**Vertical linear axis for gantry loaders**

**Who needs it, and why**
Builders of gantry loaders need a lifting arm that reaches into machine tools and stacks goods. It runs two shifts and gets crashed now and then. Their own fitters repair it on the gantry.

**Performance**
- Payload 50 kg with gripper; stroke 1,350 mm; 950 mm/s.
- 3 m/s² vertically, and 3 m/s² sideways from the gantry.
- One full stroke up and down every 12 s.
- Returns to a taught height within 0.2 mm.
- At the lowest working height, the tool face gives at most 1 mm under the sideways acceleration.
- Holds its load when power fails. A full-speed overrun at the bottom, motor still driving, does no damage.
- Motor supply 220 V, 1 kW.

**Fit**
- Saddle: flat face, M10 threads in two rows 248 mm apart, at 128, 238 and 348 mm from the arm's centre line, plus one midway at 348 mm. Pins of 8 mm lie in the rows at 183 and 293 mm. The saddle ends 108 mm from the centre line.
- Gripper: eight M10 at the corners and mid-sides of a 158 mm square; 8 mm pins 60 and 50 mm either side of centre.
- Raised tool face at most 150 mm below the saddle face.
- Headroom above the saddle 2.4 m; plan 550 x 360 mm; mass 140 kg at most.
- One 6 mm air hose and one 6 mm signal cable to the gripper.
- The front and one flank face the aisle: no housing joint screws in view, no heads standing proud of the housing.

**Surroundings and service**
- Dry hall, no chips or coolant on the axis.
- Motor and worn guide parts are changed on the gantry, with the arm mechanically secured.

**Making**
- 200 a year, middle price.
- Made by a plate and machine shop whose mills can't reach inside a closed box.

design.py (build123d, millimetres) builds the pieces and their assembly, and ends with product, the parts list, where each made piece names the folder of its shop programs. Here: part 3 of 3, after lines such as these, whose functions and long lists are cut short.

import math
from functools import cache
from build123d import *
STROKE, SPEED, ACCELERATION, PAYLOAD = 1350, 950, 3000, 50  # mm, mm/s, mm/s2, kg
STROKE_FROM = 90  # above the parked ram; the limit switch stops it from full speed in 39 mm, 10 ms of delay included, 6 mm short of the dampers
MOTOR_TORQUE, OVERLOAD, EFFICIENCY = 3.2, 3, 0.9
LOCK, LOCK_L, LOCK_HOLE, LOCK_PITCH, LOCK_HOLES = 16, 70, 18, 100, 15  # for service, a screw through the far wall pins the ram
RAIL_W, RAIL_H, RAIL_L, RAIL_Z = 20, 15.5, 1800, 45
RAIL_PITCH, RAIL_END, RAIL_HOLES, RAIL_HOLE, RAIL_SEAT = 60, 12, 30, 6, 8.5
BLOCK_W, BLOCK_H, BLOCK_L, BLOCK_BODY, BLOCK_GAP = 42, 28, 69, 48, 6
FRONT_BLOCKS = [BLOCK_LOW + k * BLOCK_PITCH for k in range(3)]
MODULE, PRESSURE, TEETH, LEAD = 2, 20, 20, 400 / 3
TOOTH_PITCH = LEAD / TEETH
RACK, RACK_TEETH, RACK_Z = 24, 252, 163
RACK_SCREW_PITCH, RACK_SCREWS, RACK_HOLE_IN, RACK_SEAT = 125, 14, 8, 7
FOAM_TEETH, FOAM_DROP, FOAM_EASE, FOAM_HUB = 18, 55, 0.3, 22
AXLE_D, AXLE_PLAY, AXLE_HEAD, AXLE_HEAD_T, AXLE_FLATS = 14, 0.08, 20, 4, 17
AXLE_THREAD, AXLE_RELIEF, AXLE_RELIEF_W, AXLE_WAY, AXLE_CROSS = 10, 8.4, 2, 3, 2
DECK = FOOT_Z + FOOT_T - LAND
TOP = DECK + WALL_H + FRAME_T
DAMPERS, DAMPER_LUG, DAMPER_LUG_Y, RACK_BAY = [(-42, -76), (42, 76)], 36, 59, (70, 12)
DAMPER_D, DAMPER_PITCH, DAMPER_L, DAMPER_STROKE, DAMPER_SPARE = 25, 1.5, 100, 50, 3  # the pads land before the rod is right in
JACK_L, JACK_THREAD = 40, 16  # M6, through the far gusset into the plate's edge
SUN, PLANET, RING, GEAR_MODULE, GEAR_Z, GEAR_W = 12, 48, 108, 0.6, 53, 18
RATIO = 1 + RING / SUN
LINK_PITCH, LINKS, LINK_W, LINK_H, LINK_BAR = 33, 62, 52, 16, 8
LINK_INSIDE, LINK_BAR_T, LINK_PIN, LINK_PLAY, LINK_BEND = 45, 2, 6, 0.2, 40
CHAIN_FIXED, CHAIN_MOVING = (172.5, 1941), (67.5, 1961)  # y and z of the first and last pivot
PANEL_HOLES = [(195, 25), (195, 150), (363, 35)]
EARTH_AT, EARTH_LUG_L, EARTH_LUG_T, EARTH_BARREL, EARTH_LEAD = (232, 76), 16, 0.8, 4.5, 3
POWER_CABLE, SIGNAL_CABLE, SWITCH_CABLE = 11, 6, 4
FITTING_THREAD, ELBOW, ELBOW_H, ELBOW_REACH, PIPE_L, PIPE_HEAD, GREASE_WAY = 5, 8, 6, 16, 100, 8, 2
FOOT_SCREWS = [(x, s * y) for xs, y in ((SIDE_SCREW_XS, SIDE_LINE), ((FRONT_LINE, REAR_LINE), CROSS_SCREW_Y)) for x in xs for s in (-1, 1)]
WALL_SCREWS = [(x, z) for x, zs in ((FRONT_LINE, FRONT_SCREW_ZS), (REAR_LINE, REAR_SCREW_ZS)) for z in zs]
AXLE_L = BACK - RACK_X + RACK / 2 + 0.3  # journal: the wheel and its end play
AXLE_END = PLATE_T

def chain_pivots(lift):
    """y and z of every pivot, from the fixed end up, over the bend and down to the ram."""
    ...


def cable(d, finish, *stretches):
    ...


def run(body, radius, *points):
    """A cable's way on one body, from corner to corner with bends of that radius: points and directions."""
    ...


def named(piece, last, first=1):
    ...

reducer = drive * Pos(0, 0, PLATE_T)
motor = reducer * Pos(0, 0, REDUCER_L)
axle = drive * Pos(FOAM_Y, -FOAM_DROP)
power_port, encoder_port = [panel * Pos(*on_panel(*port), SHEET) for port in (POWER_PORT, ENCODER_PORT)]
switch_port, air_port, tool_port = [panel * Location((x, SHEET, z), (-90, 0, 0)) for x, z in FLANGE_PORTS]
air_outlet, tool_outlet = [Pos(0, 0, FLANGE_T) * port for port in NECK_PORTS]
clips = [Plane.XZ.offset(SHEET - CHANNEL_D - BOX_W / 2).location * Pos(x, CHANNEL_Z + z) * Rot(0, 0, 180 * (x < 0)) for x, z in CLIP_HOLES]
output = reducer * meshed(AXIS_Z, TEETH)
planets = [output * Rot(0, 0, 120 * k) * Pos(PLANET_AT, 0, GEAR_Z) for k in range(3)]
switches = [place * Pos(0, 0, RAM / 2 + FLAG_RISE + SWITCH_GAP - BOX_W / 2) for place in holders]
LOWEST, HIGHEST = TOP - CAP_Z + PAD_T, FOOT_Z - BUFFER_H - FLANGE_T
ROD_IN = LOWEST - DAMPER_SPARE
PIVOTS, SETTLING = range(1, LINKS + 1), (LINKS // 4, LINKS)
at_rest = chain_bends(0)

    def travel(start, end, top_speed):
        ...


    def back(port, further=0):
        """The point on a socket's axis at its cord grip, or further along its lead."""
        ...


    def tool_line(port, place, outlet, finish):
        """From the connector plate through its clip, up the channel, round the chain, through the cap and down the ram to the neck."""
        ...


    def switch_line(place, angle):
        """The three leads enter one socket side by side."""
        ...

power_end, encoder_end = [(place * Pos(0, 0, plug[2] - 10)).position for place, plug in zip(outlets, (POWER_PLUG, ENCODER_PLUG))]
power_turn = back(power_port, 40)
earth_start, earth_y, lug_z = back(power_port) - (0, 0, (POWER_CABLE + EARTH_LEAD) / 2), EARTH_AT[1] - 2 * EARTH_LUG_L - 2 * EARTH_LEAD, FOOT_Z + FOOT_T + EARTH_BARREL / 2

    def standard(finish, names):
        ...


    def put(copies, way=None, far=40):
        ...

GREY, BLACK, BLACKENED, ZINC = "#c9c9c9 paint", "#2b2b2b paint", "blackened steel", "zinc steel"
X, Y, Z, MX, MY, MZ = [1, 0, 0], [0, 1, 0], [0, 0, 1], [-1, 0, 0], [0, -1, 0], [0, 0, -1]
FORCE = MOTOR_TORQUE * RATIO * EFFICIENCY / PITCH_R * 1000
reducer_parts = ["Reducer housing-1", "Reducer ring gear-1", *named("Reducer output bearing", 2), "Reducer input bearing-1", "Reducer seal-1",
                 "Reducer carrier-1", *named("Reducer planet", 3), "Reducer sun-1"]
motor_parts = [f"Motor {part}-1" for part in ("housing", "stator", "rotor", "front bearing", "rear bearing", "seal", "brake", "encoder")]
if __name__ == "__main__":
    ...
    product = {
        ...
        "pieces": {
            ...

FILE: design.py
            # These screws, all but those with lock nuts, go in with thread locker, as do foam axle, grease pipes and buffers
            **standard(BLACKENED, {
                "Block screw": "ISO4762 M5x12", "Rail screw": "ISO4762 M5x16", "Rack screw": "ISO4762 M6x25", "Flag screw": "ISO4762 M4x8",
                "Pad screw": "ISO10642 M4x8", "Flange screw": "ISO4762 M8x20", "Plate screw": "ISO4762 M8x25", "Foot screw": "ISO4762 M6x20",
                "Wall screw": "ISO4762 M6x30", "Corner screw": "ISO4762 M6x35", "Rear bar screw": "ISO4762 M6x14",
                "Jack screw": f"ISO4762 M6x{JACK_L}", "Clamp screw": "ISO4762 M5x16", "Reducer screw": "ISO4762 M6x14", "Motor screw": "ISO4762 M6x20",
                "Frame screw": "ISO4762 M5x16", "Switch screw": "ISO4762 M4x12", "Connector plate screw": "ISO4762 M5x12", "Clip screw": "ISO4762 M4x12",
                "Channel screw": "ISO4762 M6x14", "Bracket screw": "ISO4762 M5x12", "Pinion screw": "ISO10642 M8x20", "Chain screw": "ISO10642 M4x12"}),
        },
        "bodies": {
            "carriage": ["Foot-1"],
            "ram": ["Ram tube-1", *named("Rail strip", 2), "Rack strip-1", "Ram plug-1", "Cap-1", *named("Rail", 2), *named("Rail screw", 2 * RAIL_HOLES),
                    "Rack-1", *named("Rack screw", RACK_SCREWS), *named("Rack dowel", 2), *named("Flag", 2),
                    *named("Flag screw", 4), *named("Cap pad", 2), *named("Pad screw", 4), "Grommet-1", "Tool flange-1", "Flange dowel-1",
                    *named("Flange screw", 4), "Tool outlet-1", "Air union-2", "Chain bracket-1", *named("Bracket screw", 2), "Moving chain end-1",
                    *named("Chain screw", 4, 3), *named("Chain nut", 4, 3)],
            "pinion": ["Pinion-1", "Reducer carrier-1", "Key-1", "Pinion retainer-1", "Pinion screw-1"],
            "rotor": ["Motor rotor-1", "Reducer sun-1", "Clamp screw-1"],
            **{f"planet {k}": [f"Reducer planet-{k}"] for k in (1, 2, 3)},
            "foam pinion": ["Foam pinion-1"],
            **{f"damper {k}": [f"Damper rod-{k}"] for k in (1, 2)},
            **{f"link {k}": [f"Chain link-{k}"] for k in PIVOTS},
        },
        "joins": [
            # MIG fillet welds; on the strips 3 mm stitches, 30 long at a pitch of 120, laid in turn on all three; on the plug none over its ports.
            # The ram is stress-relieved and straightened to 1 mm; then its three seats are milled square to the plug's face.
            *[[piece, "Ram tube-1", "weld"] for piece in (*named("Rail strip", 2), "Rack strip-1", "Ram plug-1", "Cap-1")],
            *[[pin, "Rack strip-1", "press"] for pin in named("Rack dowel", 2)],
            *[[pin, wall, "press"] for pin, wall in zip(named("Wall dowel", 10), ["Front wall-1"] * 4 + ["Rear wall-1"] * 4 + ["Near wall-1"] * 2)],
            ["Flange dowel-1", "Ram plug-1", "press"], ["Grommet-1", "Cap-1", "press"], ["Access plug-1", "Reducer housing-1", "press"],
            ["Reducer sun-1", "Motor rotor-1", "clamp"],
        ],
        "joints": [
            # The lift's range is from stop to stop; it works between its limit switches, and is parked just over the lower stop.
            {"name": "lift", "type": "slide", "on": "carriage", "moves": "ram", "at": [0, 0, DECK + FRONT_BLOCKS[1]], "axis": Z, "range": [LOWEST, HIGHEST]},
            {"name": "pinion", "type": "hinge", "on": "carriage", "moves": "pinion", "at": list(reducer.position), "axis": X},
            {"name": "rotor", "type": "hinge", "on": "carriage", "moves": "rotor", "at": list(motor.position), "axis": X},
            *[{"name": f"planet {k}", "type": "hinge", "on": "pinion", "moves": f"planet {k}", "at": list(place.position), "axis": X} for k, place in enumerate(planets, 1)],
            {"name": "foam pinion", "type": "hinge", "on": "carriage", "moves": "foam pinion", "at": list(axle.position), "axis": X},
            *[{"name": f"damper {k}", "type": "slide", "on": "carriage", "moves": f"damper {k}", "at": [x, y, TOP], "axis": Z, "range": [ROD_IN, ROD_IN + DAMPER_STROKE]}
              for k, (x, y) in enumerate(DAMPERS, 1)],
            *[{"name": f"pivot {k}", "type": "hinge", "on": f"link {k + 1}" if k < LINKS else "ram", "moves": f"link {k}", "at": [0, *chain_pivots(0)[k]], "axis": MX,
               "range": [-math.ceil(round(at_rest[k], 3) * 10) / 10, round(LINK_BEND - at_rest[k], 1)], "limp": True} for k in reversed(PIVOTS)],
        ],
        "loops": [{"between": ["link 1", "carriage"], "at": [0, *CHAIN_FIXED], "axis": X}],
        "stops": [{"joint": "lift", "at": LOWEST, "between": ["Cap pad-1", "Top frame-1"]},
                  {"joint": "lift", "at": HIGHEST, "between": ["Tool flange-1", "Buffer-1"]},
                  *[{"joint": f"damper {k}", "at": at, "between": [f"Damper rod-{k}", f"Damper body-{k}"]} for k in (1, 2) for at in (ROD_IN, ROD_IN + DAMPER_STROKE)]],
        "followers": [{"joint": f"damper {k}", "between": [f"Damper rod-{k}", "Cap-1"], "toward": 1} for k in (1, 2)],
        "couples": [
            {"follows": "pinion", "drive": "lift", "ratio": 360 / LEAD, "between": ["Pinion-1", "Rack-1"]},
            {"follows": "foam pinion", "drive": "lift", "ratio": 360 / (FOAM_TEETH * TOOTH_PITCH), "between": ["Foam pinion-1", "Rack-1"]},
            {"follows": "rotor", "drive": "pinion", "ratio": RATIO, "between": ["Reducer sun-1", "Reducer carrier-1"], "unit": True},
            *[{"follows": f"planet {k}", "drive": "pinion", "ratio": -RING / PLANET, "between": [f"Reducer planet-{k}", "Reducer carrier-1"], "unit": True} for k in (1, 2, 3)],
        ],
        "drives": [{"joint": "lift", "by": ["Motor stator-1", "Motor rotor-1"], "rated": round(FORCE), "peak": round(FORCE * OVERLOAD), "speed": SPEED, "brake": True}],
        "tools": [{"on": "Tool flange-1", "at": [0, 0, 0], "payload_kg": PAYLOAD}],
        # Rails, all from the cabinet, which is left out; they end at the connector plate:
        #   servo drive behind a 10 A breaker, 3 x 220 V, 6.5 A rated, 20 A peak -> power socket -> 11 mm cable, 4 x 1.5 mm2 with earth -> motor stator
        #   earth -> power socket's shell -> 2.5 mm2 lead -> earth screw, on a bare spot of the foot
        #   brake output, 24 V 0.6 A, fused 2 A -> the same socket and cable, 2 x 0.5 mm2 -> motor brake, which closes without current
        #   encoder input, 5 V 0.2 A with its back-up cell -> encoder socket -> 6 mm shielded cable -> motor encoder
        #   inputs, 24 V 30 mA, fused 0.5 A -> switch socket (supply, return, three signals) -> 4 mm cables -> home, lower limit and upper limit switch
        #   tool supply, 24 V, fused 2 A -> tool inlet -> 6 mm chain cable -> tool outlet in the neck
        #   air, 6 bar -> air union 1 -> 6 mm hose -> air union 2 in the neck
        # The cabinet's two-channel stop button ramps the drive down, drops the brake and then takes the torque off.
        # A limit switch stops the drive at peak torque, in its own direction only. The gantry's fence guards the nips at cap, flange and rack.
        # To park the ram, the cabinet's set-up key bridges the lower limit and holds the drive to 20 mm/s; the brake lifts only once the motor has torque.
        # A dead motor's brake lifts only while a button of its own is held with that key turned, and the ram is first slung from a hoist under its cap.
        "cables": [
            cable(POWER_CABLE, "orange rubber", run("carriage", 3.5 * POWER_CABLE, power_end, power_end - (0, 0, 8), power_turn + (0, 0, 48), power_turn, back(power_port))),
            cable(EARTH_LEAD, "yellow rubber", run("carriage", 3.5 * EARTH_LEAD, earth_start, (earth_start.X, earth_y, earth_start.Z), (EARTH_AT[0], earth_y, lug_z),
                                                   (EARTH_AT[0], EARTH_AT[1] - EARTH_LUG_L, lug_z))),
            cable(SIGNAL_CABLE, "green rubber", run("carriage", 3.5 * SIGNAL_CABLE, encoder_end, (encoder_end.X, encoder_end.Y, back(encoder_port).Z), back(encoder_port))),
            *[switch_line(place, angle) for place, angle in zip(switches, (120, 0, 240))],
            tool_line(tool_port, clips[1], tool_outlet, "black rubber"),
            tool_line(air_port, clips[0], air_outlet, "black plastic"),
        ],
        "order": [
            put("Foot-1"), put("Earth lug-1", Z, 20), put("Earth washer-1", Z, 20), put("Earth screw-1", Z, 20),
            *[{"group": wall, "steps": [put(f"{wall}-1"), put(named("Wall dowel", k + 1, k), MY), put(named("Wall dowel", k + 3, k + 2), Y)]}
              for wall, k in (("Front wall", 1), ("Rear wall", 5))],
            # Each cross wall is held down on its land while its corner bar is screwed to it, and then to the near wall; the faces between them are bare.
            # The spacer is bedded on a film of grease, which keeps it in its pocket in the upright box until the side blocks' screws pass it.
            {"group": "box", "steps": [
                put("Near wall-1"), put(named("Wall dowel", 10, 9), MZ), put("Fitting spacer-1", Y),
                put("@Front wall", Y), put("Front corner bar-1", Y), put(named("Corner screw", 4), X), put(named("Corner screw", 6, 5), Y),
                put("@Rear wall", Y), put("Rear corner bar-1", Y), put(named("Rear bar screw", 4), X), put(named("Corner screw", 8, 7), Y),
                put("Far wall-1", Y), put(named("Wall screw", len(WALL_SCREWS)), Y)]},
            put("@box", Z), put(named("Foot screw", len(FOOT_SCREWS)), MZ),
            {"group": "frame", "steps": [
                put("Top frame-1"), *[put([f"Damper body-{k}", f"Damper rod-{k}"], MZ, 60) for k in (1, 2)], put(named("Damper nut", 2), MZ, DAMPER_L)]},
            put("@frame", Z, DAMPER_L), put(named("Frame screw", 4), Z),
            {"group": "ram", "steps": [
                put("Ram tube-1"), put("Ram plug-1", MZ), put("Rail strip-1", MX), put("Rail strip-2", MY), put("Rack strip-1", X), put("Cap-1", Z),
                put("Rail-1", MX), put(named("Rail screw", RAIL_HOLES), MX), put("Rail-2", MY), put(named("Rail screw", 2 * RAIL_HOLES, RAIL_HOLES + 1), MY),
                put("Rack-1", X), put(named("Rack screw", RACK_SCREWS), X), put(named("Rack dowel", 2), X),
                put("Flag-1", Y), put(named("Flag screw", 2), Y), put(named("Cap pad", 2), MZ), put(named("Pad screw", 4), MZ),
                put("Grommet-1", Z), put("Flange dowel-1", MZ)]},
            # The ram, slung under its cap, passes the empty carriage with room all round. Each block then goes from its arbor onto its rail's lower end,
            # in the open, and up through the foot; it is changed the same way. The front blocks are tightened against their flank, the side blocks last.
            put("@ram", Z, 1900),
            *[step for k in (5, 4, 3, 2, 1) for step in (
                {"group": f"block {k}", "steps": [put(f"Guide block-{k}"), put(f"Grease elbow-{k}", Z if k == 1 else MZ)]},
                put(f"@block {k}", MZ, RAIL_L + BLOCK_L), put(named("Block screw", 4 * k, 4 * k - 3), MX if k <= 3 else MY))],
            put("Flag-2", Y), put(named("Flag screw", 4, 3), Y), put(["Tool outlet-1", "Air union-2"], X),
            put(named("Buffer", 2), MZ), put("Tool flange-1", MZ), put(named("Flange screw", 4), MZ),
            {"group": "drive", "steps": [
                put("Drive plate-1"), put(reducer_parts, X, 70), put(named("Reducer screw", 4), MX),
                put("Key-1", list(output.x_axis.direction), 20), put("Pinion-1", MX, 50), put("Pinion retainer-1", MX), put("Pinion screw-1", MX),
                put("Foam pinion-1", MZ, 60), put("Foam axle-1", MX, 60), put("Grease nipple-6", X),
                put(motor_parts, X, 60), put(named("Motor screw", 4), X, 130), put("Clamp screw-1", MY, 60), put("Access plug-1", MY)]},
            # While the drive or its motor is off, the ram lies on its pads or is pinned by the lock screw.
            {"put": ["@drive"], "path": [[0, -5, 0], [320, 0, 0]]}, put(named("Plate washer", 4), X), put(named("Plate screw", 4), X),
            put("Jack screw-1", Y, JACK_L + 10), put("Lock screw-1", Y, LOCK_L + 10),
            put(named("Grease pipe", 3), Y, PIPE_L + 10), put(named("Grease nipple", 3), Y),
            put(named("Grease pipe", 5, 4), X, PIPE_L + 10), put(named("Grease nipple", 5, 4), X),
            put(named("Switch bracket", 3), Y), put(named("Switch washer", 6), Y), put(named("Switch screw", 6), Y),
            put(named("Switch", 3), Y, 70), put(named("Switch nut", 3), Y), put(named("Switch plug", 3), Y),
            {"group": "connectors", "steps": [
                put("Connector plate-1"), put(["Power socket-1", "Encoder socket-1"], Y), put(["Power socket nut-1", "Socket nut-1"], MY),
                put(["Switch socket-1", "Air union-1", "Tool inlet-1"], X), put(named("Socket nut", 4, 2), MX)]},
            put("@connectors", Y), put(named("Connector plate screw", len(PANEL_HOLES)), Y), put(["Power plug-1", "Encoder plug-1"], MZ, 20),
            {"group": "channel", "steps": [put("Chain channel-1"), put(named("Line clip", 2), MY), put(named("Clip screw", 2), MY), put(named("Clip nut", 2), Y)]},
            put("@channel", Y), put(named("Channel screw", 4), Y),
            put("Fixed chain end-1", Z, 80), put(named("Chain screw", 2), MY, 20), put(named("Chain nut", 2), Y, 20),
            put("Chain bracket-1", Z, 80), put(named("Bracket screw", 2), Z), put("Moving chain end-1", MY),
            put(named("Chain screw", 4, 3), MY), put(named("Chain nut", 4, 3), Y, 20),
            *[{"put": [name], "in_place": "opened"} for name in named("Chain link", LINKS)],  # its cheeks are sprung open over the pins
        ],
        "show": [*travel(0, STROKE_FROM + STROKE, SPEED), *travel(STROKE_FROM + STROKE, STROKE / 2, SPEED / 2), *travel(STROKE / 2, STROKE_FROM, SPEED / 3)],
        "carries": [{"on": ["Tool flange-1"], "newtons": round(PAYLOAD * 9.81)}],
        "stands": False,
        "mounted": ["Foot-1"],
        "part_of": "gantry robot",
        "spec": {"grams": 125000, "volts": 220, "watts": 1000,
                 "loads": [{"on": "Tool flange-1", "newtons": round(PAYLOAD * (9.81 + ACCELERATION / 1000)), "way": MZ},
                           {"on": "Tool flange-1", "newtons": round(PAYLOAD * ACCELERATION / 1000), "way": X}],
                 "flows": [{"of": "grease", "bar": 10, "bore": AXLE_CROSS, "in": list((axle * Pos(0, 0, AXLE_END + 10)).position),
                            "out": list((axle * Pos(AXLE_D / 2 - 1, 0, RACK / 2 - AXLE_L)).position)}]},
    }
